**Hand-over after the dealer visit: harrow for small tractors**

The dealers sell to horse yards and smallholdings. Their customers break crust, spread dung and level paddocks at 5 to 10 km/h. Trailed harrows are awkward in small paddocks and can't go on the road, so they want a drag harrow carried on the tractor's three-point linkage. Plan on 400 a year.

**Work**
- Working width at least 1.75 m, covering the marks of tyres up to 1.5 m over their outsides.
- Tooth tracks no more than 60 mm apart.
- Clods up to 200 mm must pass between neighbouring teeth in a row, with at least 110 mm between the tooth points and whatever carries the teeth.
- One side must climb a 100 mm stone without lifting the other.
- A worn tooth must be changed in the field with ordinary spanners.

**Size**
- No more than 2.5 m wide, for gates.
- When lifted, no more than 2.1 m behind the lower link pins.
- No more than 200 kg.

**Loads**
- Pull up to 2.4 kN in heavy ground. A buried stone can put 600 N on any one tooth.
- On the road, clods and jolts add 1.2 kN to the weight of the ground-working part.
- Nothing may take a permanent set at 1.5 times these loads.

**Hitch**
- ISO 730 Category 1: lower pins 22 mm in diameter and 683 mm over their shoulders; top pin 19 mm, 460 mm above them.
- Some customers use a quick hitch, whose top hook sits 378 mm above the lower pins.

It will stand outdoors all year in mud and manure.

The maker is a farm-implement fabricator. It assembles by hand, and can take on one pair of dedicated forming dies for the whole product.

## Design

**Forty tracks that still let clods through**

Tracks 60 mm apart and gaps of 200 mm can't both come from one row, so the teeth stand in staggered rows. Four rows would only just do: tracks at the 60 mm limit put teeth 240 mm apart, and a 16 mm tooth leaves a gap of 224 mm. Five rows better both, with a 254 mm pitch and a 238 mm gap. Each row steps sideways by 3/5 of the pitch, which gives a track every 50.8 mm. A sixth row at the same 315 mm spacing would push the reach past 2.1 m.

**Two loose sections instead of one rigid frame**

Teeth fixed to the hitch frame would lift the whole harrow over every stone, and one full-width hung grid would lift its other side too. I use two sections of 20 teeth, each hung on its own chains. They sit 1,016 mm apart, exactly 20 tracks, so the pattern runs on across the join.

A loose chain mat would follow the ground better, but its teeth would lean under load. Each section is therefore a stiff lattice of cross bars, diagonals and two edge bars, whose triangles keep it from racking.

**Holding up the rear**

Hung only from its front, a 1.26 m section would dangle on end when lifted. A second cross tube at the rear would add 31 kg by itself. Four cranked stakes on one boom do the job: a tapered channel arm on a closed riser, with a lift chain at each tip.

A section weighs about 35 kg. With its share of the jolts, and its weight off to one side, the worst tip carries about 0.5 kN. At the knee that gives 0.5 kN × 965 mm / 6,290 mm³ = 77 MPa in S235.

**One stud does two jobs**

Welded teeth couldn't be changed in the field. Each tooth is instead the bolt of its crossing: a collar below, a 1/2 in stud through the bars, and a serrated flange nut above. One spanner holds the 16 mm square and another turns the nut. A 17 mm packer fills the place of the edge bar where there is none, so all 40 teeth are alike and their points lie level. That spends the one pair of dies on the piece made 16,000 times a year.

The bars are S355 channel, 35 × 17 × 5 mm. If one diagonal takes a 600 N stone alone, it sees 600 N × 156 mm / 575 mm³ = 163 MPa, or 244 MPa at 1.5 times.

**Pulling through chain**

The pull runs from the boom through a shackle, six links, a quick link and a draw strap. The strap is held by a tooth and by two rivets in the front bar. From shackle pin to quick link the chain hangs 225 mm. Once the points touch, the boom drops another 174 mm, and the section trails 219 mm back with the chain 13° above level.

The teeth of a section centre 115 mm to the right of its chains, so the right chain takes 73% of 1.2 kN, or 0.87 kN. A stone on the outermost tooth brings it to 1.8 kN. The 1/4 in chain is rated at about 5.8 kN.

**A bolted triangle for the top link**

At the brief's limits, 200 kg taken at the middle of the 2.1 m reach and 1.2 kN at the sections' middle, 1.22 m behind the pins, make 3.5 kN·m. On the 378 mm hole that is a 9.3 kN pull on the top link. An upright welded to the boom would carry it in bending. Two legs and two braces carry most of it along their length instead, with about 5.5 kN in each brace (3.5 kN·m / 318 mm, shared by two).

The legs slope in to the head at 47° and so push the forward plates apart, which the cross member ties. Two folded stiffeners brace the plates to the boom. A spacer lets the head bolt be drawn tight without closing the head plates.

ISO 730 allows 69 mm over the head plates. Plates of 12 mm would leave 45 mm for the spacer and nothing for tolerance, so they are 10 mm thick, on a 47 mm spacer. At 1.5 times the load each takes 9.3 kN × 1.5 / 2 = 7 kN. That is 7 kN / (19 mm × 10 mm) = 37 MPa under the pin, and in bending about 412 N·m / 22,900 mm³ = 18 MPa, in S235.

**Stakes that clamp on**

Welded stakes would make the boom bulky to paint, and a bent one could not be replaced. Each stake's saddle and a matching cap grip the boom with two 1/2 in bolts, and the square tube stops them turning.

The rear bolt is drawn home first, at 85 N·m, on an 11.1 mm spacer that also carries the shackle with 3.1 mm of play. The front flanges then still stand 5 mm apart, so the front bolt, at 30 N·m, pulls the halves onto the tube with 12 kN. At 110 N·m the rear spacer would press on the flanges with about 43 kN / 159 mm² = 270 MPa, above the yield of S235, though below the 355 MPa of the flanges' own steel. At 85 N·m it is about 210 MPa.

The front bolt puts 12 kN × 17 mm = 204 N·m into the front flanges. In S235 their skin would yield at 190 N·m. Saddles and caps are therefore S355MC, the grade for cold folding, whose skin holds to 190 × 355 / 235 = 287 N·m.

**Making 400 a year**

- **Boom, cross member, risers, bars:** sawn from stock sections. The risers are also coped on the mill.
- **Plates, lugs and straps:** laser cut, mostly from 12 mm plate. The straps' rivet holes are drilled, being smaller than the 10 mm thickness.
- **Arms, stiffeners, legs, braces, clamp halves:** cut flat and folded.
- **Teeth:** C45, forged, turned, and hardened at the point to 45 HRC.
- **Hitch and chain spacers:** turned and zinc plated.
- **Bought:** chain, shackles, quick links, hitch pins, packers, rivets and fasteners.

Weldments are MIG welded and then painted. The closed boom and the risers have drains.

**Order of assembly**

1. Weld and paint the boom, hitch and stakes.
2. Bolt on the hitch feet and lower pins, then the braces, head spacer and head bolt.
3. Set the stakes on the boom with their clamp bolts.
4. Rivet the straps to the front bars. Stand the teeth in a jig, lay the bars over their studs and tighten the nuts.
5. Lay the sections under the stakes. Fit the drag chains, spacers and caps, tightening the rear bolts first, then bolt on the lift chains.
6. Fit the top pin and linch pins, lift, and level with the top link.

**Check against the brief**

- **Working width:** met, 1,981 mm between the middles of the outer teeth, where 1,750 mm is asked.
- **Tyre marks:** met. The teeth reach 1,105 mm right and 876 mm left, against 750 mm.
- **Tracks:** met, 50.8 mm of the 60 mm allowed.
- **Clods:** met, 238 mm between teeth for clods of 200 mm, and 129 mm from the points to the lowest bars, against 110 mm.
- **100 mm stone:** the room is there, about 280 mm between studs and arms at work. The ride is to be tested at 5 to 10 km/h.
- **Tooth change:** met, two spanners, 16 and 19 mm.
- **Overall width:** met, 2,200 mm of 2,500 mm.
- **Reach when lifted:** met, 1,879 mm behind the lower pins, of 2,100 mm.
- **Mass:** met, about 170 kg of 200 kg.
- **Outdoors in mud and manure:** not shown. There are paint, zinc and drains, but manure attacks zinc and the bars' joints hold wet dirt. The coats must be specified and weathered before release.
- **No permanent set:** not yet shown for the whole. The clamps' front flanges hold, with 204 N·m from tightening against 287 N·m; whether their S355MC folds at the 10 mm inside radius without cracking is to be tried. The other pieces worked by hand hold, but the draw straps aren't shown to: a 1.8 kN pull at an assumed 45° brings them to 351 MPa at 1.5 times, against a yield of 355, and plate rolled slightly thin would pass that. Their steepest pull must be worked out, or a stronger steel taken. The teeth's studs aren't worked out either, and must be before the design is released. The whole is to be tested.
- **Hitch:** pins (22 and 19 mm), span (683 mm), both top heights (378 and 460 mm) and the head's width met; the head is 68 mm over its plates, against 69 mm in ISO 730. The fit of a quick hitch's hook between the plates is to be checked.

Weak spots that remain:

- The sections sit off to the right and load their chains unevenly.
- A firmly fixed stone may reach an estimated 1.2 kN on a front tooth before the section tips over it. That brings a diagonal close to yield, at 326 of 355 MPa. The force must be worked out properly, and the diagonals made heavier if it is higher.
- In the heaviest ground the chains lift with 2.4 kN × tan 13° = 0.55 kN, most of the sections' 0.69 kN weight. Lowering the boom another 50 mm would level the chains and end the lift. Working depth there is to be tested.
- The quick link must open at least 11 mm to pass over the strap. Common ones may not, so the first lot is to be tried.
- The lift chains can be shortened, but have no spare links.

design.py (build123d, millimetres) builds the pieces and their assembly, and ends with product, the parts list, where each made piece names the folder of its shop programs. Its other words: bodies: what moves as one, the first standing still; joins: how the copies of a body hold; joints: a tree, each at 0 in the pose drawn; loops: pins that close a linkage; order: each copy with the way it comes from, and how far; show: about six seconds of the product at work; stands: false if it is held, hung or bolted down; mounted: what a wall, door or bench holds; slack: loose by nature, but captive; digs: goes into the ground; carries: the load of its use; yearly: how many are made in a year; spec: the ratings, loads, sizes and flows of such a product. Part 1 of 2:

FILE: design.py
"""Tractor-mounted drag harrow: 80 in, two sections of 20 teeth, Category 1 hitch. It travels toward +x."""
from math import atan2, cos, degrees, hypot, radians, sin, sqrt, tan

from build123d import *

IN = 25.4
SIDES = (-1, 1)
STAKE_PITCH = 20 * IN
STAKES = [(k - 1.5) * STAKE_PITCH for k in range(4)]
SECTIONS = [side * STAKE_PITCH for side in SIDES]  # each hangs from two stakes

# Fasteners, UNC, by diameter in inches: threads an inch, across flats, head, nut, lock washer (outside, thickness)
UNC = {3 / 8: (16, 14.3, 6, 8.5, None), 1 / 2: (13, 19, 8, 11, (22, 3.2)),
       3 / 4: (10, 28.6, 12, 16, (32, 4.8)), 7 / 8: (9, 33.3, 14, 19, (37, 5.6))}
HOLE = {3 / 8: 10.5, 1 / 2: 13.5, 3 / 4: 20.5, 7 / 8: 23.5}
BOLTS = {"Chain bolt": (3 / 8, 1.5), "Lower chain bolt": (3 / 8, 1.75), "Clamp bolt": (1 / 2, 1.75),
         "Lug bolt": (3 / 4, 2), "Head bolt": (3 / 4, 4.5), "Foot bolt": (7 / 8, 2.5)}  # a lower chain bolt also reaches through a middle link
# Torques in N m: chain bolts 30, teeth 50, clamp bolts 85 at the rear and 30 in front, head bolt 100,
# lug bolts 390, foot bolts and lower pins 570.
WASHER_D, WASHER_BORE, WASHER_T = IN, 7 / 16 * IN, 3.4
TIP_WASHER = (20.6, 10.3, 3.2)  # narrow, so that a lift chain can lean back 28 degrees
TIP_SPACER_D, TIP_SPACER_L = 25, 8  # over the flat link in a stake's tip, so that the hanging link swings clear of the web
FLANGE_D, FLANGE_RIM, FLANGE_T, FLANGE_NUT_H = 26, 2, 4.5, 13  # a tooth's nut: its flange reaches over the legs of the channel

# All chains are cut from one reel of 1/4 in grade 30 (ASTM A413): wire, and the inside length and width of a link
WIRE, LINK_L, LINK_W = 7, 30, 11.5
LIFT_LINKS, DRAG_LINKS = 19, 6  # a lift chain has two more, which lie flat on its bolts
FOOT_LINKS, BIGHT_LINKS = 2, 6  # the lowest links of a lift chain, and those that lie over when it is slack
# A drag chain hangs on a 5/16 in anchor shackle (RR-C-271), whose bow goes round the chain spacer
SHACKLE_WIRE, SHACKLE_BOW, SHACKLE_L, SHACKLE_JAW, SHACKLE_EAR, SHACKLE_PIN, SHACKLE_HEAD = 8, 21.3, 31, 13.5, 19, 9.5, 12
# Its last link is an 8 mm quick link, screwed shut through the eye of the draw strap
QUICK_WIRE, QUICK_L, QUICK_W, QUICK_FLATS, QUICK_NUT = 8, 58, 17.5, 13, 22
QUICK_GATE = 11  # its opening under the nut, which has to pass over the strap's thickness

# Section: a diamond lattice. A crossing is (row from the rear, number of its diagonal).
ROW, PITCH = 315, 10 * IN
SHIFT = 3 / 5 * PITCH  # a diagonal's step to the side from row to row: the five rows cut a track every 2 in
FIRST = (0, 0, -1, -2, -2)  # the first diagonal of each row
ROW_TEETH = 4
CROSSINGS = [(row, first + k) for row, first in enumerate(FIRST) for k in range(ROW_TEETH)]
DIAGONALS = {5: [(0, 0), (0, 1)], 3: [(0, 2), (2, -1)], 2: [(0, 3), (3, -2)]}  # by their holes: where each starts
EDGE_BARS, EDGE_HOLES = [(0, 1), (1, 3)], 4
ON_EDGE = [(row + n, k - n) for row, k in EDGE_BARS for n in range(EDGE_HOLES)]
DIAGONAL_PITCH, DIAGONAL_ANGLE = hypot(ROW, SHIFT), degrees(atan2(SHIFT, ROW))
EDGE_PITCH, EDGE_ANGLE = hypot(ROW, SHIFT - PITCH), degrees(atan2(SHIFT - PITCH, ROW))
BAR_W, BAR_H, BAR_END = 35, 17, 20  # rolled channel, open side down; its roots of R2.5 are drawn sharp
BAR_T = 5  # stays elastic while a section tips over a stone, with 1.2 kN on one front tooth
BAR_Z = 180  # top of the cross bars
TOOTH_HOLE = HOLE[1 / 2]
CHAIN_HOLES = [140 + n * STAKE_PITCH for n in range(2)]  # in a cross bar, from its first tooth
LIFT_ROW, FRONT_ROW = 1, 4
FRONT_X = -150

# Tooth: one for all crossings
TOOTH_L, TOOTH_SQ, TOOTH_R = 214, 16, 2
TAPER = ((0, 2, 0.8), (20, 11, TOOTH_R), (66, TOOTH_SQ, TOOTH_R))  # height, square, corner radius
STUD_D, STUD_CHAMFER, STUD_FILLET = IN / 2, 1.3, 0.4
STUD_THREAD = 45  # runs out inside the cross bar, so that the nut also clamps channels that are rolled low
COLLAR_D, COLLAR_T, COLLAR_CONE, COLLAR_CHAMFER = 22, 4, 6, 1  # its seat lies on the flat between the channel's roots
SHOULDER = BAR_Z - 2 * BAR_H - BAR_T  # under an edge bar's web
PACKER_D = COLLAR_D - 2 * COLLAR_CHAMFER  # stands in for the edge bar where there is none, so that all points lie level

# Draw strap: clamped by a tooth's nut, and riveted twice to the front bar
STRAP_W, STRAP_T, EYE_D = 36, 10, 14  # it ends at a closed eye, plumb under its shackle
STRAP_ROOTS = [(3, -1), (3, 1)]
RIVET_D, RIVET_HOLE, RIVET_PITCH, RIVET_HEAD, RIVET_CROWN = 5, 5.2, 16, 8.8, 3
RIVET_GRIP = STRAP_T + BAR_T

# Boom, with its axis as the origin
BOOM, BOOM_L = 100, 84 * IN
BOOM_R = 10  # the corner of stock tube
BOOM_WALL, DRAIN_D, DRAIN_IN = 5, 6, 40
END_SQ, END_T, END_R = 97, 4, 8.5
PLATE_T = 12
PIN_SPAN, PIN_X, PIN_Z = 683, 443, -5  # ISO 730 Category 1, over the lower pins' collars
PIN_COLLAR_D, PIN_COLLAR_T = 32, 10.5
PAD_W, PAD_H = 56, 80
PAD_Y = PIN_SPAN / 2 - PIN_COLLAR_T - PLATE_T / 2  # middle of the pads, and of the hitch's feet
FORWARD_Y, FORWARD_X, FORWARD_H = PAD_Y - PLATE_T, 480, 90
CROSS_X, CROSS_W, CROSS_L = 325, 75, 2 * FORWARD_Y - PLATE_T
CROSS_T = 6  # an angle, open behind and below
FOOT_X = 363
STIFF_L, STIFF_ROOT, STIFF_H, STIFF_Z = 260, 138, 50, 20
SHEET_T, SHEET_R = 4, 4  # walls of stakes and stiffeners; arms and stiffeners are open below
FOLD = SHEET_T + SHEET_R  # their edges are as round as the brake leaves them
LUG_W, LUG_H, LUG_R, LUG_Y, LUG_HOLE = 76, 74, 15, 84, 48

# Hitch frame; heights from the lower pins
SPACER_D, SPACER_BORE, SPACER_L, SPACER_CHAMFER = IN, 19.8, 47, 0.2
HEAD_GAP = 47.6  # drawn as welded, so that the spacer drops in; the head bolt then draws the plates onto it
HEAD_T = 10  # keeps the head within the 69 mm that ISO 730 allows over its plates
HEAD_Y = (HEAD_GAP + HEAD_T) / 2
HEAD_X, HEAD_W, HEAD_Z, HEAD_H, HEAD_CHAMFER = 320, 130, 318, 168, 14
TOP_X, TOP_HOLES, TOP_HOLE_D = 415, (378, 460), 20  # for a Category 1 quick hitch, and at the mast height of ISO 730
HEAD_BOLT = (348, 412)
LEG_W, LEG_R, LEG_ANGLE, FOOT_DOWN, LEG_TOP = 76, 20, 47, 34, HEAD_Z + 6  # the legs bend in only above the forward plates
GUSSET_X, GUSSET_H = FOOT_X - LEG_W / 2 + PLATE_T, 80
BRACE_W, BRACE_T, BRACE_R, BRACE_END, BRACE_FLAT = 50, 10, 12, 26, 46

# Hitch pins, ISO 730 Category 1
LOWER_D, LOWER_L, LOWER_HOLE, LOWER_THREAD = 22, 62, 46, 56
TOP_D, TOP_L, TOP_HOLE, TOP_HEAD = 19, 95, 80, (25, 12)
PIN_CHAMFER = 2.5
LINCH_D, LINCH_L, LINCH_BORE, LINCH_HEAD, LINCH_SEAT = 11, 42, 12, (15, 11), 13
RING_D, RING_WIRE, RING_TILT = 42, 3.5, 10

# Stake clamp: two like halves, whose flanges face each other across the boom's diagonal
CLAMP_W, CLAMP_T, CLAMP_R = 76, 8, 10
CLAMP_BOLT, REAR_TIP, FRONT_TIP = 87, 100.5, 106  # from the boom's axis
CHAIN_SPACER_D, CHAIN_SPACER_BORE, CHAIN_SPACER_L = 20, 13, 11.1
# The rear bolt is drawn home on the chain spacer first. The front flanges then still stand apart,
# so the front bolt pulls the halves onto the boom with 12 kN, and takes up tolerance and wear.
DRAW_GAP = 5

# Stake: a tapered channel, open side down, mitred at the knee to a riser of tube
STAKE_W, TIP_DEPTH, KNEE_DEPTH = 50, 26, 59
RISER_DEPTH = 60
RISER_DRAIN = 12  # from the heel of the riser to its drain
RISER_COPE = 6  # its foot is sawn so much lower, and coped over the saddle's ridge
ARM_L, ARM_RISE, TIP_HOLE, RISER_X = 980, 2.5, 15, 39

# Places that follow from the sizes
FLIP = Rot(180, 0, 0)
UPRIGHT = Rot(90, 0, 0)  # stands a flat piece in the xz plane
STANDING = UPRIGHT * Rot(0, 0, 90)  # and a link on its end
EYE_REACH = LINK_L + (WIRE - BOLTS["Chain bolt"][0] * IN) / 2  # from a chain bolt to the wire at the link's far end
LIFT_X, LIFT_Z = FRONT_X - (FRONT_ROW - LIFT_ROW) * ROW - EYE_REACH, BAR_Z + WASHER_T + WIRE / 2
LIFT_TOP = LIFT_Z + LIFT_LINKS * LINK_L - WIRE
LIFT_LEAN, LIFT_FOLD = [LIFT_Z + links * LINK_L for links in (FOOT_LINKS, FOOT_LINKS + BIGHT_LINKS)]
SHACKLE_REACH = SHACKLE_L + (SHACKLE_PIN - SHACKLE_BOW) / 2  # from the centre of the bow to the pin
SHACKLE_SEAT = Pos((CHAIN_SPACER_D - SHACKLE_BOW) / 2 - CLAMP_BOLT, 0, (SHACKLE_WIRE - CHAIN_SPACER_L) / 2) * Rot(0, 0, 180)  # lies on the cap's flange
DRAG_X, _, DRAG_DROP = (Rot(0, -45, 0) * SHACKLE_SEAT * Pos(SHACKLE_REACH, 0, 0)).position
RIM = (STRAP_W - EYE_D) / 2
DRAG_Z = BAR_Z + sqrt(QUICK_W**2 - RIM**2) / 2  # the centre of the quick link's lower bend, which holds the eye's rim
DRAG_FOOT = DRAG_Z - QUICK_W / 2 + QUICK_L  # the inside of the chain's lowest link
DRAG_TOP = DRAG_FOOT + DRAG_LINKS * LINK_L - SHACKLE_PIN / 2
BOOM_Z = DRAG_TOP - DRAG_DROP  # whole links of stock chain set the heights of boom and stakes
SADDLE_Z = BOOM_Z + BOOM / 2 + CLAMP_T
TIP_GRIP = SHEET_T + TIP_SPACER_L + WIRE / 2  # from the arm's top to the middle of the end link
TIP = Pos(LIFT_X, 0, LIFT_TOP) * Rot(0, ARM_RISE, 0) * Pos(-EYE_REACH, 0, TIP_GRIP)  # the bolt in the stake's tip
KNEE = (TIP * Pos(ARM_L - TIP_HOLE, 0, 0)).position
RISER_L, RISER_ANGLE = hypot(RISER_X - KNEE.X, KNEE.Z - SADDLE_Z), degrees(atan2(KNEE.Z - SADDLE_Z, RISER_X - KNEE.X))
MITRE = tan(radians(RISER_ANGLE - ARM_RISE) / 2)
BRACE_RUN = (HEAD_BOLT[0], PIN_Z + HEAD_BOLT[1] - BOOM / 2 - LUG_HOLE)
BRACE_L, BRACE_ANGLE = hypot(*BRACE_RUN), degrees(atan2(BRACE_RUN[1], BRACE_RUN[0]))
STIFF_FOLD, STIFF_ANGLE = hypot(STIFF_L, STIFF_ROOT), degrees(atan2(STIFF_ROOT, STIFF_L))
STIFF_Y = FORWARD_Y + PLATE_T / 2 + STIFF_ROOT
STIFF_TOP = [(0, 0), (STIFF_FOLD, 0), (STIFF_ROOT**2 / STIFF_FOLD, STIFF_ROOT * STIFF_L / STIFF_FOLD)]
STIFF_LIP = (-SHEET_R * STIFF_ROOT / STIFF_L, STIFF_FOLD + SHEET_R * STIFF_L / STIFF_ROOT)  # from the boom to the forward plate


def crossing(row, k):
    """Where a crossing lies; y from the middle between the section's two stakes."""
    return Vector(FRONT_X - (FRONT_ROW - row) * ROW, (row - LIFT_ROW) * SHIFT + k * PITCH - sum(CHAIN_HOLES) / 2)


STRAP_ROOT = crossing(*STRAP_ROOTS[0]) + Vector(0, STAKE_PITCH / 2)  # y from its stake
STRAP_RUN = Vector(DRAG_X - (RIM + EYE_D) / 2, 0) - STRAP_ROOT  # to its eye
STRAP_ANGLE = degrees(atan2(STRAP_RUN.Y, STRAP_RUN.X))
STRAP = Pos(STRAP_ROOT.X, STRAP_ROOT.Y, BAR_Z) * Rot(0, 0, STRAP_ANGLE)
# The rivets stand on the front bar's middle line, not in line with the strap, so that heads and snap clear the channel's roots and legs
RIVET_RUNS = [Vector(ROW, ROW * tan(radians(STRAP_ANGLE)) + side * RIVET_PITCH / 2) for side in SIDES]  # from the strap's root
RIVETS = [run.rotate(Axis.Z, -STRAP_ANGLE) for run in RIVET_RUNS]  # along the strap, and across it
RIVET_SPOTS = [crossing(*root) + run - crossing(FRONT_ROW, FIRST[FRONT_ROW]) for root in STRAP_ROOTS for run in RIVET_RUNS]
FRONT_BAR_HOLES = [(spot.Y, 0, RIVET_HOLE) for spot in RIVET_SPOTS]  # along the bar, across it, diameter
CROSS_BAR_HOLES = [(x, 0, HOLE[3 / 8]) for x in CHAIN_HOLES]

# Middle lines of the bent strips, from corner to corner
LEG_END_Y = HEAD_Y + HEAD_T / 2 + PLATE_T / 2 * cos(radians(LEG_ANGLE))
LEG_END_Z = LEG_TOP + PLATE_T / 2 * sin(radians(LEG_ANGLE))
LEG_KNEE = LEG_END_Z - (PAD_Y - LEG_END_Y) / tan(radians(LEG_ANGLE))
LEG_LINE = [(-FOOT_DOWN, 0), (LEG_KNEE, 0), (LEG_END_Z, PAD_Y - LEG_END_Y)]
BRACE_STEP = LUG_Y + PLATE_T / 2 - HEAD_Y - HEAD_T / 2  # from the lug's outer face in to the head plate's
BRACE_LINE = [(-BRACE_END, 0), (BRACE_FLAT, 0), (BRACE_L - BRACE_FLAT, BRACE_STEP), (BRACE_L + BRACE_END, BRACE_STEP)]
CLAMP_RIDGE = (BOOM + CLAMP_T) / sqrt(2)
UPPER, LOWER = (DRAW_GAP + CLAMP_T) / 2, (CHAIN_SPACER_L + CLAMP_T) / 2
CLAMP_LINE = [(-REAR_TIP, LOWER), (LOWER - CLAMP_RIDGE, LOWER), (0, CLAMP_RIDGE), (CLAMP_RIDGE - UPPER, UPPER), (FRONT_TIP, UPPER)]

# Sides of the stake: x along the top, z down from it
ARM_WEB = ARM_L - FOLD * MITRE  # the web ends square and leaves a groove for the weld
ARM_SIDE = [(0, -FOLD), (0, -TIP_DEPTH), (ARM_L - KNEE_DEPTH * MITRE, -KNEE_DEPTH), (ARM_WEB, -FOLD)]
RISER_TOE = RISER_L + RISER_COPE / sin(radians(RISER_ANGLE))  # as sawn
RISER_HEEL = RISER_TOE - RISER_DEPTH / tan(radians(RISER_ANGLE))
RISER_SIDE = [(0, 0), (RISER_DEPTH * MITRE, -RISER_DEPTH), (RISER_HEEL, -RISER_DEPTH), (RISER_TOE, 0)]
RISER_SEAT = Pos(RISER_L, 0) * Rot(0, 0, RISER_ANGLE) * Pos(-RISER_X, -BOOM / 2 - CLAMP_T)  # the boom's axis, seen on the riser's side


# Boom
def make_boom_tube():
    with BuildPart() as tube:
        with BuildSketch(Plane.XZ):
            RectangleRounded(BOOM, BOOM, BOOM_R)
            RectangleRounded(BOOM - 2 * BOOM_WALL, BOOM - 2 * BOOM_WALL, BOOM_R - BOOM_WALL, mode=Mode.SUBTRACT)
        extrude(amount=BOOM_L / 2, both=True)
        with BuildSketch(), GridLocations(0, BOOM_L - 2 * DRAIN_IN, 1, 2):
            Circle(DRAIN_D / 2)
        extrude(amount=-BOOM, mode=Mode.SUBTRACT)
    return tube.part


def make_end_plate():
    with BuildPart() as plate:
        with BuildSketch():
            RectangleRounded(END_SQ, END_SQ, END_R)
        extrude(amount=END_T / 2, both=True)
    return plate.part


def make_forward_plate():
    with BuildPart() as plate:
        with BuildSketch():
            with Locations((BOOM / 2, 0)):
                Rectangle(FORWARD_X - BOOM / 2, FORWARD_H, align=(Align.MIN, Align.CENTER))
            with Locations((FOOT_X, 0), (PIN_X, 0)):
                Circle(HOLE[7 / 8] / 2, mode=Mode.SUBTRACT)
        extrude(amount=PLATE_T / 2, both=True)
    return plate.part


def make_pin_pad():
    with BuildPart() as pad:
        with BuildSketch():
            Rectangle(PAD_W, PAD_H)
            Circle(HOLE[7 / 8] / 2, mode=Mode.SUBTRACT)
        extrude(amount=PLATE_T / 2, both=True)
    return pad.part


def make_cross_member():
    with BuildPart() as angle:
        with BuildSketch():
            Rectangle(CROSS_W, CROSS_T, align=Align.MIN)
            Rectangle(CROSS_T, FORWARD_H, align=Align.MIN)
        extrude(amount=CROSS_L / 2, both=True)
    return angle.part


def make_stiffener(side):
    """A triangular top with a lip folded down along its slanting edge, which is the x axis."""
    with BuildPart() as stiffener:
        with BuildSketch():
            Polygon(*STIFF_TOP, align=None)
        extrude(amount=-SHEET_T)
        with BuildSketch(Plane.YZ.shift_origin((0, 0, -FOLD))):
            Circle(FOLD)
            Circle(SHEET_R, mode=Mode.SUBTRACT)
            Rectangle(FOLD, FOLD, align=(Align.MAX, Align.MIN), mode=Mode.INTERSECT)
        extrude(amount=STIFF_FOLD)
        with BuildSketch(Plane.XZ.offset(SHEET_R)), Locations((STIFF_LIP[0], -FOLD)):
            Rectangle(STIFF_LIP[1] - STIFF_LIP[0], STIFF_H - FOLD, align=(Align.MIN, Align.MAX))
        extrude(amount=SHEET_T)
        if side > 0:
            mirror(about=Plane.XZ, mode=Mode.REPLACE)
    return stiffener.part


def make_brace_lug():
    with BuildPart() as lug:
        with BuildSketch() as outline:
            Rectangle(LUG_W, LUG_H, align=(Align.CENTER, Align.MIN))
            fillet(outline.vertices().group_by(Axis.Y)[-1], LUG_R)
            with Locations((0, LUG_HOLE)):
                Circle(HOLE[3 / 4] / 2, mode=Mode.SUBTRACT)
        extrude(amount=PLATE_T / 2, both=True)
    return lug.part


# Hitch
def bent_strip(line, width, thickness, radius):
    """A strip along a middle line in the xz plane; its width lies along y."""
    with BuildPart() as strip:
        with BuildLine(Plane.XZ):
            FilletPolyline(*line, radius=radius + thickness / 2)
        with BuildSketch(Plane.YZ.offset(line[0][0])), Locations((0, line[0][1])):
            Rectangle(width, thickness)
        sweep()
    return strip.part


def make_hitch_leg():
    with BuildPart() as leg:
        add(bent_strip(LEG_LINE, LEG_W, PLATE_T, LEG_R))
        Hole(HOLE[7 / 8] / 2)
    return leg.part


def make_head_plate():
    with BuildPart() as plate:
        with BuildSketch() as outline:
            with Locations((HEAD_X, HEAD_Z)):
                Rectangle(HEAD_W, HEAD_H, align=Align.MIN)
            chamfer(outline.vertices().sort_by_distance((HEAD_X, HEAD_Z))[1:], HEAD_CHAMFER)
            with Locations(*[(TOP_X, z) for z in TOP_HOLES]):
                Circle(TOP_HOLE_D / 2, mode=Mode.SUBTRACT)
            with Locations(HEAD_BOLT):
                Circle(HOLE[3 / 4] / 2, mode=Mode.SUBTRACT)
        extrude(amount=HEAD_T / 2, both=True)
    return plate.part


def make_gusset():
    """Fills the fork of the legs under the head plates."""
    top = HEAD_Y + HEAD_T / 2 + (LEG_TOP - HEAD_Z) * tan(radians(LEG_ANGLE))
    bottom = top + GUSSET_H * tan(radians(LEG_ANGLE))
    with BuildPart() as gusset:
        with BuildSketch():
            Polygon((-top, 0), (-bottom, -GUSSET_H), (bottom, -GUSSET_H), (top, 0), align=None)
        extrude(amount=PLATE_T / 2, both=True)
    return gusset.part


def make_brace():
    with BuildPart() as brace:
        add(bent_strip(BRACE_LINE, BRACE_W, BRACE_T, BRACE_R))
        with Locations((0, 0), (BRACE_L, 0)):
            Hole(HOLE[3 / 4] / 2)
    return brace.part


def make_spacer(outside, bore, length):
    with BuildPart() as spacer:
        with BuildSketch():
            Circle(outside / 2)
            Circle(bore / 2, mode=Mode.SUBTRACT)
        extrude(amount=length)
        chamfer(spacer.edges().filter_by(GeomType.CIRCLE).group_by(SortBy.RADIUS)[-1], SPACER_CHAMFER)
    return spacer.part


def make_hitch_spacer():
    return make_spacer(SPACER_D, SPACER_BORE, SPACER_L)


def make_chain_spacer():
    return make_spacer(CHAIN_SPACER_D, CHAIN_SPACER_BORE, CHAIN_SPACER_L)


# Stakes
def make_clamp_half():
    """Saddle or cap; the boom's axis is y, and +x points to the upper flange."""
    with BuildPart() as half:
        add(bent_strip(CLAMP_LINE, CLAMP_W, CLAMP_T, CLAMP_R))
        with GridLocations(2 * CLAMP_BOLT, 0, 2, 1):
            Hole(HOLE[1 / 2] / 2)
    return half.part


def make_stake_arm():
    with BuildPart() as arm:
        with BuildSketch(Plane.YZ):
            with Locations((0, -STAKE_W / 2)):
                RectangleRounded(STAKE_W, STAKE_W, FOLD)
                RectangleRounded(STAKE_W - 2 * SHEET_T, STAKE_W - 2 * SHEET_T, SHEET_R, mode=Mode.SUBTRACT)
            Rectangle(STAKE_W, FOLD, align=(Align.CENTER, Align.MAX), mode=Mode.INTERSECT)
        extrude(amount=ARM_WEB)
        with BuildSketch(Plane.XZ.offset(STAKE_W / 2 - SHEET_T), Plane.XZ.offset(-STAKE_W / 2)):
            Polygon(*ARM_SIDE, align=None)
        extrude(amount=SHEET_T)
        with Locations((TIP_HOLE, 0)):
            Hole(HOLE[3 / 8] / 2)
    return arm.part

def make_stake_riser():
    """Closed all round, because a push on the side of the stake's tip twists it."""
    with BuildPart() as riser:
        with BuildSketch(Plane.YZ), Locations((0, -RISER_DEPTH / 2)):
            RectangleRounded(STAKE_W, RISER_DEPTH, FOLD)
            RectangleRounded(STAKE_W - 2 * SHEET_T, RISER_DEPTH - 2 * SHEET_T, SHEET_R, mode=Mode.SUBTRACT)
        extrude(amount=RISER_L)
        with BuildSketch(Plane.XZ):
            Polygon(*RISER_SIDE, align=None)
            with Locations(RISER_SEAT):
                RectangleRounded(BOOM + 2 * CLAMP_T, BOOM + 2 * CLAMP_T, CLAMP_R + CLAMP_T, mode=Mode.SUBTRACT)
        extrude(amount=STAKE_W, both=True, mode=Mode.INTERSECT)
        with Locations((RISER_HEEL - RISER_DRAIN, 0, -RISER_DEPTH)):
            Hole(DRAIN_D / 2, 2 * SHEET_T)
    return riser.part


# Sections
def bar_holes(count, pitch):
    return [n * pitch for n in range(count)]

def lattice_bar(holes, small_holes=()):
    """Lies on its back, with the first hole at the origin."""
    with BuildPart() as bar:
        with BuildSketch(Plane.YZ.offset(-BAR_END)):
            Rectangle(BAR_W, BAR_H, align=(Align.CENTER, Align.MIN))
            with Locations((0, BAR_T)):
                Rectangle(BAR_W - 2 * BAR_T, BAR_H, align=(Align.CENTER, Align.MIN), mode=Mode.SUBTRACT)
        extrude(amount=holes[-1] + 2 * BAR_END)
        with Locations(*[(x, 0) for x in holes]):
            Hole(TOOTH_HOLE / 2)
        for x, y, diameter in small_holes:
            with Locations((x, y)):
                Hole(diameter / 2)
    return bar.part


def make_cross_bar():
    return lattice_bar(bar_holes(ROW_TEETH, PITCH), CROSS_BAR_HOLES)


def make_front_bar():
    return lattice_bar(bar_holes(ROW_TEETH, PITCH), FRONT_BAR_HOLES)


def make_diagonal(count):
    return lattice_bar(bar_holes(count, DIAGONAL_PITCH))


def make_edge_bar():
    return lattice_bar(bar_holes(EDGE_HOLES, EDGE_PITCH))


def make_tooth():
    """Stands on its point, with the corners of its square on x and y. A spanner holds the square while the nut is drawn up."""
    under = SHOULDER - COLLAR_T
    with BuildPart() as tooth:
        for z, square, radius in TAPER:
            with BuildSketch(Plane.XY.offset(z)):
                RectangleRounded(square, square, radius, rotation=45)
        loft(ruled=True)
        extrude(tooth.faces().sort_by(Axis.Z)[-1], amount=under - TAPER[-1][0])
        with BuildSketch(Plane.XZ) as profile:
            Polygon((0, under - COLLAR_CONE), (STUD_D / 2, under - COLLAR_CONE), (COLLAR_D / 2, under), (COLLAR_D / 2, SHOULDER),
                    (STUD_D / 2, SHOULDER), (STUD_D / 2, TOOTH_L), (0, TOOTH_L), align=None)
            fillet(profile.vertices().sort_by_distance((STUD_D / 2, SHOULDER))[0], STUD_FILLET)
            chamfer(profile.vertices().sort_by_distance((COLLAR_D / 2, SHOULDER))[0], COLLAR_CHAMFER)
            chamfer(profile.vertices().sort_by_distance((STUD_D / 2, TOOTH_L))[0], STUD_CHAMFER)
        revolve(axis=Axis.Z)
    return tooth.part


def make_draw_strap():
    with BuildPart() as strap:
        with BuildSketch():
            with Locations((STRAP_RUN.length / 2, 0)):
                SlotCenterToCenter(STRAP_RUN.length, STRAP_W)
            for x, diameter in ((0, TOOTH_HOLE), (STRAP_RUN.length, EYE_D)):
                with Locations((x, 0)):
                    Circle(diameter / 2, mode=Mode.SUBTRACT)
            with Locations(*RIVETS):
                Circle(RIVET_HOLE / 2, mode=Mode.SUBTRACT)
        extrude(amount=STRAP_T)
    return strap.part


# Bought parts
def make_bolt(size, length):
    _, flats, head, _, _ = UNC[size]
    with BuildPart() as bolt:
        with BuildSketch():
            RegularPolygon(flats / 2, 6, major_radius=False, rotation=30)
        extrude(amount=head)
        Cylinder(size * IN / 2, length * IN, align=(Align.CENTER, Align.CENTER, Align.MAX))
    return bolt.part


def make_nut(size):
    _, flats, _, height, _ = UNC[size]
    with BuildPart() as nut:
        with BuildSketch():
            RegularPolygon(flats / 2, 6, major_radius=False, rotation=30)
            Circle(size * IN / 2, mode=Mode.SUBTRACT)
        extrude(amount=height)
    return nut.part


def make_flange_nut():
    flats = UNC[1 / 2][1]
    with BuildPart() as nut:
        with BuildSketch():
            RegularPolygon(flats / 2, 6, major_radius=False, rotation=30)
        extrude(amount=FLANGE_NUT_H)
        with BuildSketch(Plane.XZ):
            Polygon((0, 0), (FLANGE_D / 2, 0), (FLANGE_D / 2, FLANGE_RIM), (STUD_D / 2, FLANGE_T), (0, FLANGE_T), align=None)
        revolve(axis=Axis.Z)
        Hole(STUD_D / 2)
    return nut.part


def make_rivet():
    """As set, with a round head at each end."""
    with BuildPart() as rivet:
        with BuildSketch(Plane.XZ):
            with BuildLine():
                TangentArc((0, RIVET_CROWN), (RIVET_HEAD / 2, 0), tangent=(1, 0))
                Polyline((RIVET_HEAD / 2, 0), (RIVET_D / 2, 0), (RIVET_D / 2, -RIVET_GRIP), (RIVET_HEAD / 2, -RIVET_GRIP))
                TangentArc((0, -RIVET_GRIP - RIVET_CROWN), (RIVET_HEAD / 2, -RIVET_GRIP), tangent=(1, 0))
                Line((0, -RIVET_GRIP - RIVET_CROWN), (0, RIVET_CROWN))
            make_face()
        revolve(axis=Axis.Z)
    return rivet.part


def make_washer(outside, bore, thickness, split=False):
    with BuildPart() as washer:
        with BuildSketch():
            Circle(outside / 2)
            Circle(bore / 2, mode=Mode.SUBTRACT)
            if split:
                Rectangle(outside, 1, align=(Align.MIN, Align.CENTER), mode=Mode.SUBTRACT)
        extrude(amount=thickness)
    return washer.part


def make_lock_washer(size):
    outside, thickness = UNC[size][4]
    return make_washer(outside, size * IN + 0.5, thickness, split=True)


def make_lower_pin():
    """The collar stands on z = 0, and the thread points down."""
    with BuildPart() as pin:
        Cylinder(LOWER_D / 2, PIN_COLLAR_T + LOWER_L, align=(Align.CENTER, Align.CENTER, Align.MIN))
        chamfer(pin.edges().sort_by(Axis.Z)[-1], PIN_CHAMFER)
        Cylinder(PIN_COLLAR_D / 2, PIN_COLLAR_T, align=(Align.CENTER, Align.CENTER, Align.MIN))
        Cylinder(7 / 16 * IN, LOWER_THREAD, align=(Align.CENTER, Align.CENTER, Align.MAX))
        with Locations(Pos(0, 0, PIN_COLLAR_T + LOWER_HOLE) * Rot(0, 90, 0)):
            Hole(LINCH_BORE / 2)
    return pin.part


def make_top_pin():
    with BuildPart() as pin:
        Cylinder(TOP_D / 2, TOP_L, align=(Align.CENTER, Align.CENTER, Align.MAX))
        chamfer(pin.edges().sort_by(Axis.Z)[0], PIN_CHAMFER)
        Cylinder(TOP_HEAD[0] / 2, TOP_HEAD[1], align=(Align.CENTER, Align.CENTER, Align.MIN))
        with Locations(Pos(0, 0, -TOP_HOLE) * Rot(0, 90, 0)):
            Hole(LINCH_BORE / 2)
    return pin.part


def make_linch_pin():
    """Lies along x through the origin, with its ring snapped down round the hitch pin, whose axis is z."""
    with BuildPart() as pin:
        with BuildSketch(Plane.YZ.offset(LINCH_SEAT)):
            Circle(LINCH_D / 2)
        extrude(amount=-LINCH_L)
        with BuildSketch(Plane.YZ.offset(LINCH_SEAT)):
            Circle(LINCH_HEAD[0] / 2)
        extrude(amount=LINCH_HEAD[1])
        with Locations(Pos(LINCH_SEAT + LINCH_HEAD[1] / 2, 0, 0) * Rot(0, RING_TILT, 0) * Pos(-RING_D / 2, 0, 0)):
            Torus(RING_D / 2, RING_WIRE / 2)
    return pin.part


def make_link(length=LINK_L, width=LINK_W, wire=WIRE):
    """Lies in the xy plane; its inside runs from x = 0 to length."""
    with BuildPart() as link:
        with BuildSketch(mode=Mode.PRIVATE) as middle, Locations((length / 2, 0)):
            SlotOverall(length + wire, width + wire)
        with BuildSketch(Plane.YZ.offset(length / 2)), Locations(((width + wire) / 2, 0)):
            Circle(wire / 2)
        sweep(path=middle.wire())
    return link.part


def make_chain(count):
    """Stands taut along z. The inside of its first link starts at the origin, and takes a wire along y."""
    link = STANDING * make_link()
    return Compound([Pos(0, 0, n * LINK_L) * Rot(0, 0, n % 2 * 90) * link for n in range(count)])


def make_quick_link():
    with BuildPart() as link:
        add(make_link(QUICK_L, QUICK_W, QUICK_WIRE))
        with BuildSketch(Plane.YZ.offset(QUICK_L / 2)), Locations((-(QUICK_W + QUICK_WIRE) / 2, 0)):
            RegularPolygon(QUICK_FLATS / 2, 6, major_radius=False, rotation=30)
        extrude(amount=QUICK_NUT / 2, both=True)
    return link.part


def make_shackle():
    """Lies in the xy plane, with the centre of its bow at the origin and its pin along y."""
    radius, ear = (SHACKLE_BOW + SHACKLE_WIRE) / 2, (SHACKLE_JAW + SHACKLE_WIRE) / 2
    with BuildPart() as shackle:
        with BuildLine():
            bow = CenterArc((0, 0), radius, 180, -105)
            TangentArc(bow @ 1, (SHACKLE_REACH - SHACKLE_PIN / 2, ear), tangent=bow % 1)
        with BuildSketch(Plane.XZ), Locations((-radius, 0)):
            Circle(SHACKLE_WIRE / 2)
        sweep()
        with Locations(Pos(SHACKLE_REACH, ear, 0) * UPRIGHT):
            Cylinder(SHACKLE_EAR / 2, SHACKLE_WIRE)
        mirror(about=Plane.XZ)
        with Locations(Pos(SHACKLE_REACH, SHACKLE_HEAD / 2, 0) * UPRIGHT):
            Cylinder(SHACKLE_PIN / 2, SHACKLE_JAW + 2 * SHACKLE_WIRE + SHACKLE_HEAD)
    return shackle.part


def across(x, y, z, side):
    """A seat whose z axis points to that side of the harrow."""
    return Pos(x, side * y, z) * Rot(-side * 90, 0, 0)


def behind(seat, grip):
    """The far face of what a bolt on that seat holds, for its washer or nut."""
    return seat * Pos(0, 0, -grip) * FLIP


def on_washer(seat, size):
    return seat * Pos(0, 0, UNC[size][4][1])


def lattice(starts, z, angle=0):
    return [Pos(crossing(*start)) * Pos(0, y, z) * Rot(0, 0, angle) for y in SECTIONS for start in starts]


PIN_AXIS = BOOM_Z + PIN_Z
SADDLES = [Pos(0, y, BOOM_Z) * Rot(0, -45, 0) for y in STAKES]
TIPS = [Pos(0, y, 0) * TIP for y in STAKES]
STRAPS = [Pos(0, y, 0) * STRAP for y in STAKES]
EYES = [Pos(LIFT_X + EYE_REACH, y, BAR_Z) for y in STAKES]
LINK_ON_BOLT = Pos(EYE_REACH - LINK_L - WIRE / 2, 0, 0)
ROWS = list(enumerate(FIRST))
PLAIN = [c for c in CROSSINGS if c not in ON_EDGE]
TOOTH_SEATS = [Pos(crossing(*c)) * Pos(0, y, BAR_Z + STRAP_T * (c in STRAP_ROOTS)) for y in SECTIONS for c in CROSSINGS]
LOWER_PINS = [across(PIN_X, PAD_Y + PLATE_T / 2, PIN_AXIS, side) for side in SIDES]
FOOT_BOLTS = [across(FOOT_X, FORWARD_Y - PLATE_T / 2, PIN_AXIS, side) * FLIP for side in SIDES]
LUG_BOLTS = [across(0, LUG_Y + PLATE_T / 2 + BRACE_T, BOOM_Z + BOOM / 2 + LUG_HOLE, side) for side in SIDES]
HEAD_SEAT = across(HEAD_BOLT[0], HEAD_Y + HEAD_T / 2 + BRACE_T, PIN_AXIS + HEAD_BOLT[1], 1)
TOP_PIN = across(TOP_X, HEAD_Y + HEAD_T / 2, PIN_AXIS + TOP_HOLES[0], 1)
CLAMP_BOLTS = [(saddle * Pos(x, 0, gap / 2 + CLAMP_T), gap + 2 * CLAMP_T) for saddle in SADDLES
               for x, gap in ((-CLAMP_BOLT, CHAIN_SPACER_L), (CLAMP_BOLT, DRAW_GAP))]
CLAMP_BACKS = [behind(*bolt) for bolt in CLAMP_BOLTS]
LUG_BACKS = [behind(seat, BRACE_T + PLATE_T) for seat in LUG_BOLTS]
BIG_BACKS = [behind(seat, 2 * PLATE_T) for seat in LOWER_PINS + FOOT_BOLTS]
EYE_GRIP = 2 * WASHER_T + WIRE
CHAIN_BACKS = [behind(tip, TIP_GRIP + WIRE / 2 + TIP_WASHER[2]) for tip in TIPS] + [behind(eye, BAR_T) for eye in EYES]
LINCH_SEATS = [seat * Pos(0, 0, PIN_COLLAR_T + LOWER_HOLE) for seat in LOWER_PINS] + [behind(TOP_PIN, TOP_HOLE)]

if __name__ == "__main__":
    end_plate, forward_plate, pad, lug = make_end_plate(), make_forward_plate(), make_pin_pad(), make_brace_lug()
    leg, head_plate, brace, half = make_hitch_leg(), make_head_plate(), make_brace(), make_clamp_half()
    arm, riser, chain_spacer = make_stake_arm(), make_stake_riser(), make_chain_spacer()
    cross_bar, front_bar, edge_bar, strap = make_cross_bar(), make_front_bar(), make_edge_bar(), make_draw_strap()
    diagonal = {count: make_diagonal(count) for count in DIAGONALS}
    tooth, flange_nut, rivet = make_tooth(), make_flange_nut(), make_rivet()
    link, shackle, quick_link = make_link(), make_shackle(), make_quick_link()
    lift_foot, lift_bight = make_chain(FOOT_LINKS), make_chain(BIGHT_LINKS)
    lift_chain, drag_chain = make_chain(LIFT_LINKS - FOOT_LINKS - BIGHT_LINKS), make_chain(DRAG_LINKS)
    lower_pin, linch_pin = make_lower_pin(), make_linch_pin()
    washer, packer = make_washer(WASHER_D, WASHER_BORE, WASHER_T), make_washer(PACKER_D, TOOTH_HOLE, BAR_H)
    tip_spacer, tip_washer = make_washer(TIP_SPACER_D, HOLE[3 / 8], TIP_SPACER_L), make_washer(*TIP_WASHER)
    bolt = {name: make_bolt(*size) for name, size in BOLTS.items()}
    nut = {size: make_nut(size) for size in UNC}
    lock = {size: make_lock_washer(size) for size in UNC if UNC[size][4]}
    assembly = Compound(children=[
        Pos(0, 0, BOOM_Z) * make_boom_tube(),  # Boom tube-1
        *[across(0, (BOOM_L + END_T) / 2, BOOM_Z, side) * end_plate for side in SIDES],  # End plate
        *[Pos(0, side * FORWARD_Y, PIN_AXIS) * UPRIGHT * forward_plate for side in SIDES],  # Forward plate
        *[Pos(PIN_X, side * PAD_Y, PIN_AXIS) * UPRIGHT * pad for side in SIDES],  # Pin pad
        Pos(CROSS_X, 0, PIN_AXIS + FORWARD_H / 2) * UPRIGHT * Rot(0, 0, 180) * make_cross_member(),  # Cross member-1
        Pos(BOOM / 2, -STIFF_Y, BOOM_Z + STIFF_Z) * Rot(0, 0, STIFF_ANGLE) * make_stiffener(-1),  # Right stiffener-1
        Pos(BOOM / 2, STIFF_Y, BOOM_Z + STIFF_Z) * Rot(0, 0, -STIFF_ANGLE) * make_stiffener(1),  # Left stiffener-1
        *[Pos(0, side * LUG_Y, BOOM_Z + BOOM / 2) * UPRIGHT * lug for side in SIDES],  # Brace lug
        *[across(FOOT_X, PAD_Y, PIN_AXIS, side) * FLIP * Rot(0, 0, side * 90) * leg for side in SIDES],  # Hitch leg
        *[Pos(0, side * HEAD_Y, PIN_AXIS) * UPRIGHT * head_plate for side in SIDES],  # Head plate
        Pos(GUSSET_X, 0, PIN_AXIS + HEAD_Z) * Plane.YZ.location * make_gusset(),  # Gusset-1
        *[seat * Rot(0, 0, -side * BRACE_ANGLE) * behind(Pos(), BRACE_T / 2) * brace for side, seat in zip(SIDES, LUG_BOLTS)],  # Brace
        behind(HEAD_SEAT, BRACE_T + HEAD_T) * make_hitch_spacer(),  # Hitch spacer-1
        *[saddle * half for saddle in SADDLES],  # Saddle
        *[saddle * FLIP * half for saddle in SADDLES],  # Cap
        *[Pos(KNEE.X, y, KNEE.Z) * Rot(0, RISER_ANGLE, 0) * riser for y in STAKES],  # Stake riser
        *[tip * Pos(-TIP_HOLE, 0, 0) * arm for tip in TIPS],  # Stake arm
        *[saddle * Pos(-CLAMP_BOLT, 0, -CHAIN_SPACER_L / 2) * chain_spacer for saddle in SADDLES],  # Chain spacer
        *[place * FLIP * cross_bar for place in lattice(ROWS[:FRONT_ROW], BAR_Z, 90)],  # Cross bar
        *[place * FLIP * front_bar for place in lattice(ROWS[FRONT_ROW:], BAR_Z, 90)],  # Front bar
        *[place * FLIP * diagonal[5] for place in lattice(DIAGONALS[5], BAR_Z - BAR_H, DIAGONAL_ANGLE)],  # Long diagonal
        *[place * FLIP * diagonal[3] for place in lattice(DIAGONALS[3], BAR_Z - BAR_H, DIAGONAL_ANGLE)],  # Middle diagonal
        *[place * FLIP * diagonal[2] for place in lattice(DIAGONALS[2], BAR_Z - BAR_H, DIAGONAL_ANGLE)],  # Short diagonal
        *[place * FLIP * edge_bar for place in lattice(EDGE_BARS, BAR_Z - 2 * BAR_H, EDGE_ANGLE)],  # Edge bar
        *[place * tooth for place in lattice(CROSSINGS, 0, 45)],  # Tooth
        *[place * packer for place in lattice(PLAIN, SHOULDER)],  # Tooth packer
        *[seat * flange_nut for seat in TOOTH_SEATS],  # Tooth nut
        *[place * strap for place in STRAPS],  # Draw strap
        *[place * Pos(spot.X, spot.Y, STRAP_T) * rivet for place in STRAPS for spot in RIVETS],  # Strap rivet
        *[Pos(LIFT_X, y, LIFT_FOLD - WIRE / 2) * lift_chain for y in STAKES],  # Lift chain
        *[Pos(LIFT_X, y, LIFT_LEAN - WIRE / 2) * lift_bight for y in STAKES],  # Lift chain bight
        *[Pos(LIFT_X, y, LIFT_Z - WIRE / 2) * lift_foot for y in STAKES],  # Lift chain foot
        *[tip * Pos(0, 0, -TIP_GRIP) * LINK_ON_BOLT * link for tip in TIPS],  # Lift chain upper link
        *[eye * Pos(0, 0, EYE_GRIP / 2) * Rot(0, 0, 180) * LINK_ON_BOLT * link for eye in EYES],  # Lift chain lower link

        *[Pos(DRAG_X, y, DRAG_FOOT) * Rot(0, 0, 90) * drag_chain for y in STAKES],  # Drag chain
        *[saddle * SHACKLE_SEAT * shackle for saddle in SADDLES],  # Drag chain shackle
        *[Pos(DRAG_X, y, DRAG_Z - QUICK_W / 2) * STANDING * quick_link for y in STAKES],  # Drag chain quick link
        *[tip * bolt["Chain bolt"] for tip in TIPS],  # Chain bolt
        *[eye * Pos(0, 0, EYE_GRIP) * bolt["Lower chain bolt"] for eye in EYES],  # Lower chain bolt
        *[behind(tip, SHEET_T) * tip_spacer for tip in TIPS],  # Tip spacer
        *[behind(tip, TIP_GRIP + WIRE / 2) * tip_washer for tip in TIPS],  # Upper chain washer
        *[eye * Pos(0, 0, z) * washer for eye in EYES for z in (0, WASHER_T + WIRE)],  # Lower chain washer
        *[back * nut[3 / 8] for back in CHAIN_BACKS],  # Chain lock nut
        *[seat * bolt["Clamp bolt"] for seat, _ in CLAMP_BOLTS],  # Clamp bolt
        *[back * lock[1 / 2] for back in CLAMP_BACKS],  # Clamp lock washer
        *[on_washer(back, 1 / 2) * nut[1 / 2] for back in CLAMP_BACKS],  # Clamp nut
        *[seat * bolt["Lug bolt"] for seat in LUG_BOLTS],  # Lug bolt

        *[back * lock[3 / 4] for back in LUG_BACKS],  # Lug lock washer
        *[on_washer(back, 3 / 4) * nut[3 / 4] for back in LUG_BACKS],  # Lug nut
        HEAD_SEAT * bolt["Head bolt"],  # Head bolt-1
        behind(HEAD_SEAT, HEAD_GAP + 2 * (HEAD_T + BRACE_T)) * nut[3 / 4],  # Head lock nut-1
        *[seat * lower_pin for seat in LOWER_PINS],  # Lower link pin
        *[seat * bolt["Foot bolt"] for seat in FOOT_BOLTS],  # Foot bolt
        *[back * lock[7 / 8] for back in BIG_BACKS],  # Hitch lock washer
        *[on_washer(back, 7 / 8) * nut[7 / 8] for back in BIG_BACKS],  # Hitch nut
        TOP_PIN * make_top_pin(),  # Top link pin-1
        *[seat * linch_pin for seat in LINCH_SEATS],  # Linch pin
    ])

GREY, DARK, ZINC = "#858585 paint", "#525252 paint", "zinc steel"
MILD, STRONG, FOLDING = "mild steel S235", "structural steel S355", "structural steel S355MC"


def made(folder, finish, material=MILD, **more):
    return {"folder": folder, "material": material, "finish": finish, **more}


def bought(name, finish=ZINC, **more):
    return {"bought": name, "material": "steel", "finish": finish, **more}


def thread(size, male, start, end):
    return [{"male": male, "d": size * IN, "pitch": round(IN / UNC[size][0], 3), "from": [0, 0, start], "to": [0, 0, end]}]


def inches(size):
    whole, (top, bottom) = int(size), (size % 1).as_integer_ratio()
    return "-".join([str(whole)] * (whole > 0) + [f"{top}/{bottom}"] * (top > 0))


def hex_bolt(name):
    size, length = BOLTS[name]
    plain = max(0, length - 2 * size - 1 / 4) if size > 3 / 8 else 0  # the small ones are threaded to the head
    return bought(f"hex {'bolt' if plain else 'tap bolt'} {inches(size)}-{UNC[size][0]} UNC x {inches(length)} in, grade 5",
                  threads=thread(size, True, -plain * IN, -length * IN))


def hex_nut(size, kind="hex nut"):
    return bought(f"{kind} {inches(size)}-{UNC[size][0]} UNC", threads=thread(size, False, 0, UNC[size][3]))


def lock_washer(size):
    return bought(f"split lock washer {inches(size)} in")


def copies(name, numbers):
    return [f"{name}-{n}" for n in numbers]


def share(name, each, index):
    """The copies of a piece that go with one stake or section, counted from 1."""
    return copies(name, range((index - 1) * each + 1, index * each + 1))


def put(names, way, travel=80):
    return {"put": names, "from": list(way), "travel": travel}


def pair(names, way, travel=80):
    """Each piece's two copies, from the right and the left; way is -1 where they come from inside."""
    return [put([f"{name}-{n}"], (0, side * way, 0), travel) for name in names for n, side in enumerate(SIDES, 1)]


UP, DOWN, AHEAD, RIGHT, LEFT = (0, 0, 1), (0, 0, -1), (1, 0, 0), (0, -1, 0), (0, 1, 0)
OVER, UNDER = (-1, 0, 1), (1, 0, -1)  # along the clamp bolts
TIP_UP = tuple(TIP.z_axis.direction)
TIP_DOWN = tuple(-TIP.z_axis.direction)
FOUR, EIGHT = range(1, 5), range(1, 9)
TEETH = len(CROSSINGS)
HANGING, WORKING, HUMP = (0, 0, 0), (77, 10, 76), (77, 10, 92)  # trail, sag, lean
LIFT_CHAIN = ("Lift chain upper link", "Lift chain", "Lift chain bight", "Lift chain foot", "Lift chain lower link")
DRAG_CHAIN = ("Drag chain shackle", "Drag chain", "Drag chain quick link")
SECTION_PIECES = {"Cross bar": FRONT_ROW, "Front bar": 1, "Long diagonal": 2, "Middle diagonal": 2, "Short diagonal": 2, "Edge bar": 2,
                  "Tooth": TEETH, "Tooth packer": len(PLAIN), "Tooth nut": TEETH, "Draw strap": 2, "Strap rivet": 4,
                  "Lift chain lower link": 2, "Lower chain bolt": 2, "Lower chain washer": 4}


def of_section(n, names):
    return [copy for name in names for copy in share(name, SECTION_PIECES[name], n)]


def section_steps(n):
    """The straps are riveted to the front bar. Then the teeth stand in a jig, and the rest is laid over their studs."""
    layers = [["Tooth"], ["Edge bar", "Tooth packer"], ["Long diagonal", "Middle diagonal", "Short diagonal"], ["Cross bar"]]
    return [{"group": f"front {n}", "steps": [put(of_section(n, [name]), UP) for name in ("Front bar", "Draw strap", "Strap rivet")]},
            {"group": f"lattice {n}", "steps": [*[put(of_section(n, layer), UP, 100) for layer in layers],
                                                put([f"@front {n}"], UP, 100), put(of_section(n, ["Tooth nut"]), UP)]},
            put([f"@lattice {n}"], (-1, 0, 0), 1600)]


def chain_joints(n):
    """The soil's drag swings section n back on its shackles, and it pitches in its quick links; the lift chains sag when its rear rides up."""
    bodies = ["frame", f"drag chains {n}", f"section {n}", f"lift chain feet {n}", f"lift chain bights {n}", f"lift chains {n}"]
    dragged, limp = {"holds_by": "load"}, {"limp": True}
    hinges = [("trail", DRAG_X, DRAG_TOP, [-25, 90], dragged), ("pitch", DRAG_X, DRAG_Z, [-105, 30], {}),
              ("sag", LIFT_X, LIFT_Z, [-90, 18], limp), ("lean", LIFT_X, LIFT_LEAN, [-110, 110], limp), ("fold", LIFT_X, LIFT_FOLD, [-110, 110], limp)]
    return [{"name": f"{name} {n}", "type": "hinge", "on": on, "moves": moves, "at": [x, SECTIONS[n - 1], z], "axis": [0, 1, 0],
             "range": angles, **kind} for (name, x, z, angles, kind), on, moves in zip(hinges, bodies, bodies[1:])]


def pose(n, angles):
    return {f"{joint} {n}": angle for joint, angle in zip(("trail", "sag", "lean"), angles)}


def chain(parts, n):
    return {"put": [f"{name}-{n}" for name in parts], "in_place": "threaded"}


product = {
    "name": "Tractor-mounted drag harrow",
    "yearly": 400,
    "pieces": {
        "Boom tube": made("boom_tube", GREY, STRONG),
        "End plate": made("end_plate", GREY),
        "Forward plate": made("forward_plate", GREY),
        "Pin pad": made("pin_pad", GREY),
        "Cross member": made("cross_member", GREY),
        "Right stiffener": made("right_stiffener", GREY),
        "Left stiffener": made("left_stiffener", GREY),
        "Brace lug": made("brace_lug", GREY),
        "Hitch leg": made("hitch_leg", DARK),
        "Head plate": made("head_plate", DARK),
        "Gusset": made("gusset", DARK),
        "Brace": made("brace", GREY),
        "Hitch spacer": made("hitch_spacer", ZINC),
        "Saddle": made("clamp_half", DARK, FOLDING),
        "Cap": made("clamp_half", DARK, FOLDING),  # not welded, but shares the saddle's plan and its coat
        "Stake riser": made("stake_riser", DARK),
        "Stake arm": made("stake_arm", DARK),
        "Chain spacer": made("chain_spacer", ZINC, STRONG),
        "Cross bar": made("cross_bar", DARK, STRONG),
        "Front bar": made("front_bar", DARK, STRONG),
        "Long diagonal": made("long_diagonal", DARK, STRONG),
        "Middle diagonal": made("middle_diagonal", DARK, STRONG),
        "Short diagonal": made("short_diagonal", DARK, STRONG),
        "Edge bar": made("edge_bar", DARK, STRONG),
        "Tooth": made("tooth", DARK, "steel C45", threads=thread(1 / 2, True, TOOTH_L - STUD_THREAD, TOOTH_L)),
        "Draw strap": made("draw_strap", DARK, STRONG),
        **{name: bought("lift chain, 1/4 in grade 30, 21 links") for name in LIFT_CHAIN},
        "Drag chain": bought("drag chain, 1/4 in grade 30, 6 links"),
        "Drag chain shackle": bought("screw pin anchor shackle 5/16 in"),
        "Drag chain quick link": bought(f"chain quick link {QUICK_WIRE} mm, {QUICK_L} x {QUICK_W} inside, opening {QUICK_GATE} mm or more"),
        "Tip spacer": bought("round steel spacer 25 x 10.5 x 8"),
        **{name: hex_bolt(name) for name in BOLTS},
        "Tooth packer": bought("round steel spacer 20 x 13.5 x 17", DARK),
        "Tooth nut": bought("serrated flange lock nut 1/2-13 UNC", DARK, threads=thread(1 / 2, False, 0, FLANGE_NUT_H)),
        "Strap rivet": bought(f"RIVET {RIVET_D}x{RIVET_GRIP}", DARK),
        "Upper chain washer": bought("extra thick SAE flat washer 3/8 in, through hardened"),
        "Lower chain washer": bought("flat washer 7/16 x 1 in, 10 gauge"),
        "Chain lock nut": hex_nut(3 / 8, "two-way lock nut"),
        "Clamp lock washer": lock_washer(1 / 2),
        "Clamp nut": hex_nut(1 / 2),
        "Lug lock washer": lock_washer(3 / 4),
        "Lug nut": hex_nut(3 / 4),
        "Head lock nut": hex_nut(3 / 4, "two-way lock nut"),
        "Hitch lock washer": lock_washer(7 / 8),
        "Hitch nut": hex_nut(7 / 8),
        "Lower link pin": bought("Category 1 lower link pin, 7/8-9 UNC", threads=thread(7 / 8, True, -PLATE_T, -LOWER_THREAD)),
        "Top link pin": bought("Category 1 top link pin"),
        "Linch pin": bought("linch pin 7/16 in with spring ring"),
    },
    "bodies": {
        "frame": ["Boom tube-1"],
        **{f"section {n}": of_section(n, SECTION_PIECES) + share("Chain lock nut", 2, 2 + n) for n in (1, 2)},
        "top pin": ["Top link pin-1", "Linch pin-3"],
        **{f"swivel {n}": [f"Drag chain shackle-{n}"] for n in FOUR},
        **{f"drag chains {n}": share("Drag chain", 2, n) + share("Drag chain quick link", 2, n) for n in (1, 2)},
        **{f"{body} {n}": share(name, 2, n) for n in (1, 2)
           for body, name in (("lift chain feet", "Lift chain foot"), ("lift chain bights", "Lift chain bight"), ("lift chains", "Lift chain"))},
    },
    # All welds are MIG.
    "joins": [
        *[[f"{name}-{n}", "Boom tube-1", "weld"] for name in ("End plate", "Forward plate", "Brace lug") for n in (1, 2)],
        *[[copy, "Boom tube-1", "weld"] for copy in ("Right stiffener-1", "Left stiffener-1")],
        *[[copy, f"Forward plate-{n}", "weld"] for n, hand in ((1, "Right"), (2, "Left")) for copy in (f"Pin pad-{n}", "Cross member-1", f"{hand} stiffener-1")],
        *[[a, f"{b}-{n}", "weld"] for n in (1, 2) for a, b in ((f"Hitch leg-{n}", "Head plate"), ("Gusset-1", "Hitch leg"), ("Gusset-1", "Head plate"))],
        *[[f"Stake riser-{n}", f"{name}-{n}", "weld"] for name in ("Saddle", "Stake arm") for n in FOUR],
        *[[f"Drag chain quick link-{n}", f"Drag chain-{n}", "linked"] for n in FOUR],
        # A linch pin goes in with its ring swung open, and the ring then snaps over the hitch pin
        *[[f"Linch pin-{n}", pin, "linked"] for n, pin in enumerate(("Lower link pin-1", "Lower link pin-2", "Top link pin-1"), 1)],
    ],
    "joints": [
        *chain_joints(1),
        *chain_joints(2),
        *[{"name": f"swivel {n}", "type": "hinge", "on": "frame", "moves": f"swivel {n}", "slack": True, "range": [-5, 5],
           "at": (saddle * Pos(-CLAMP_BOLT, 0, 0)).position, "axis": OVER} for n, saddle in enumerate(SADDLES, 1)],
        {"name": "top pin", "type": "hinge", "on": "frame", "moves": "top pin", "at": [TOP_X, 0, PIN_AXIS + TOP_HOLES[0]], "axis": LEFT, "slack": True},
    ],
    "loops": [{"between": [f"lift chains {n}", "frame"], "at": [LIFT_X, y, LIFT_TOP], "axis": [0, 1, 0]} for n, y in enumerate(SECTIONS, 1)],
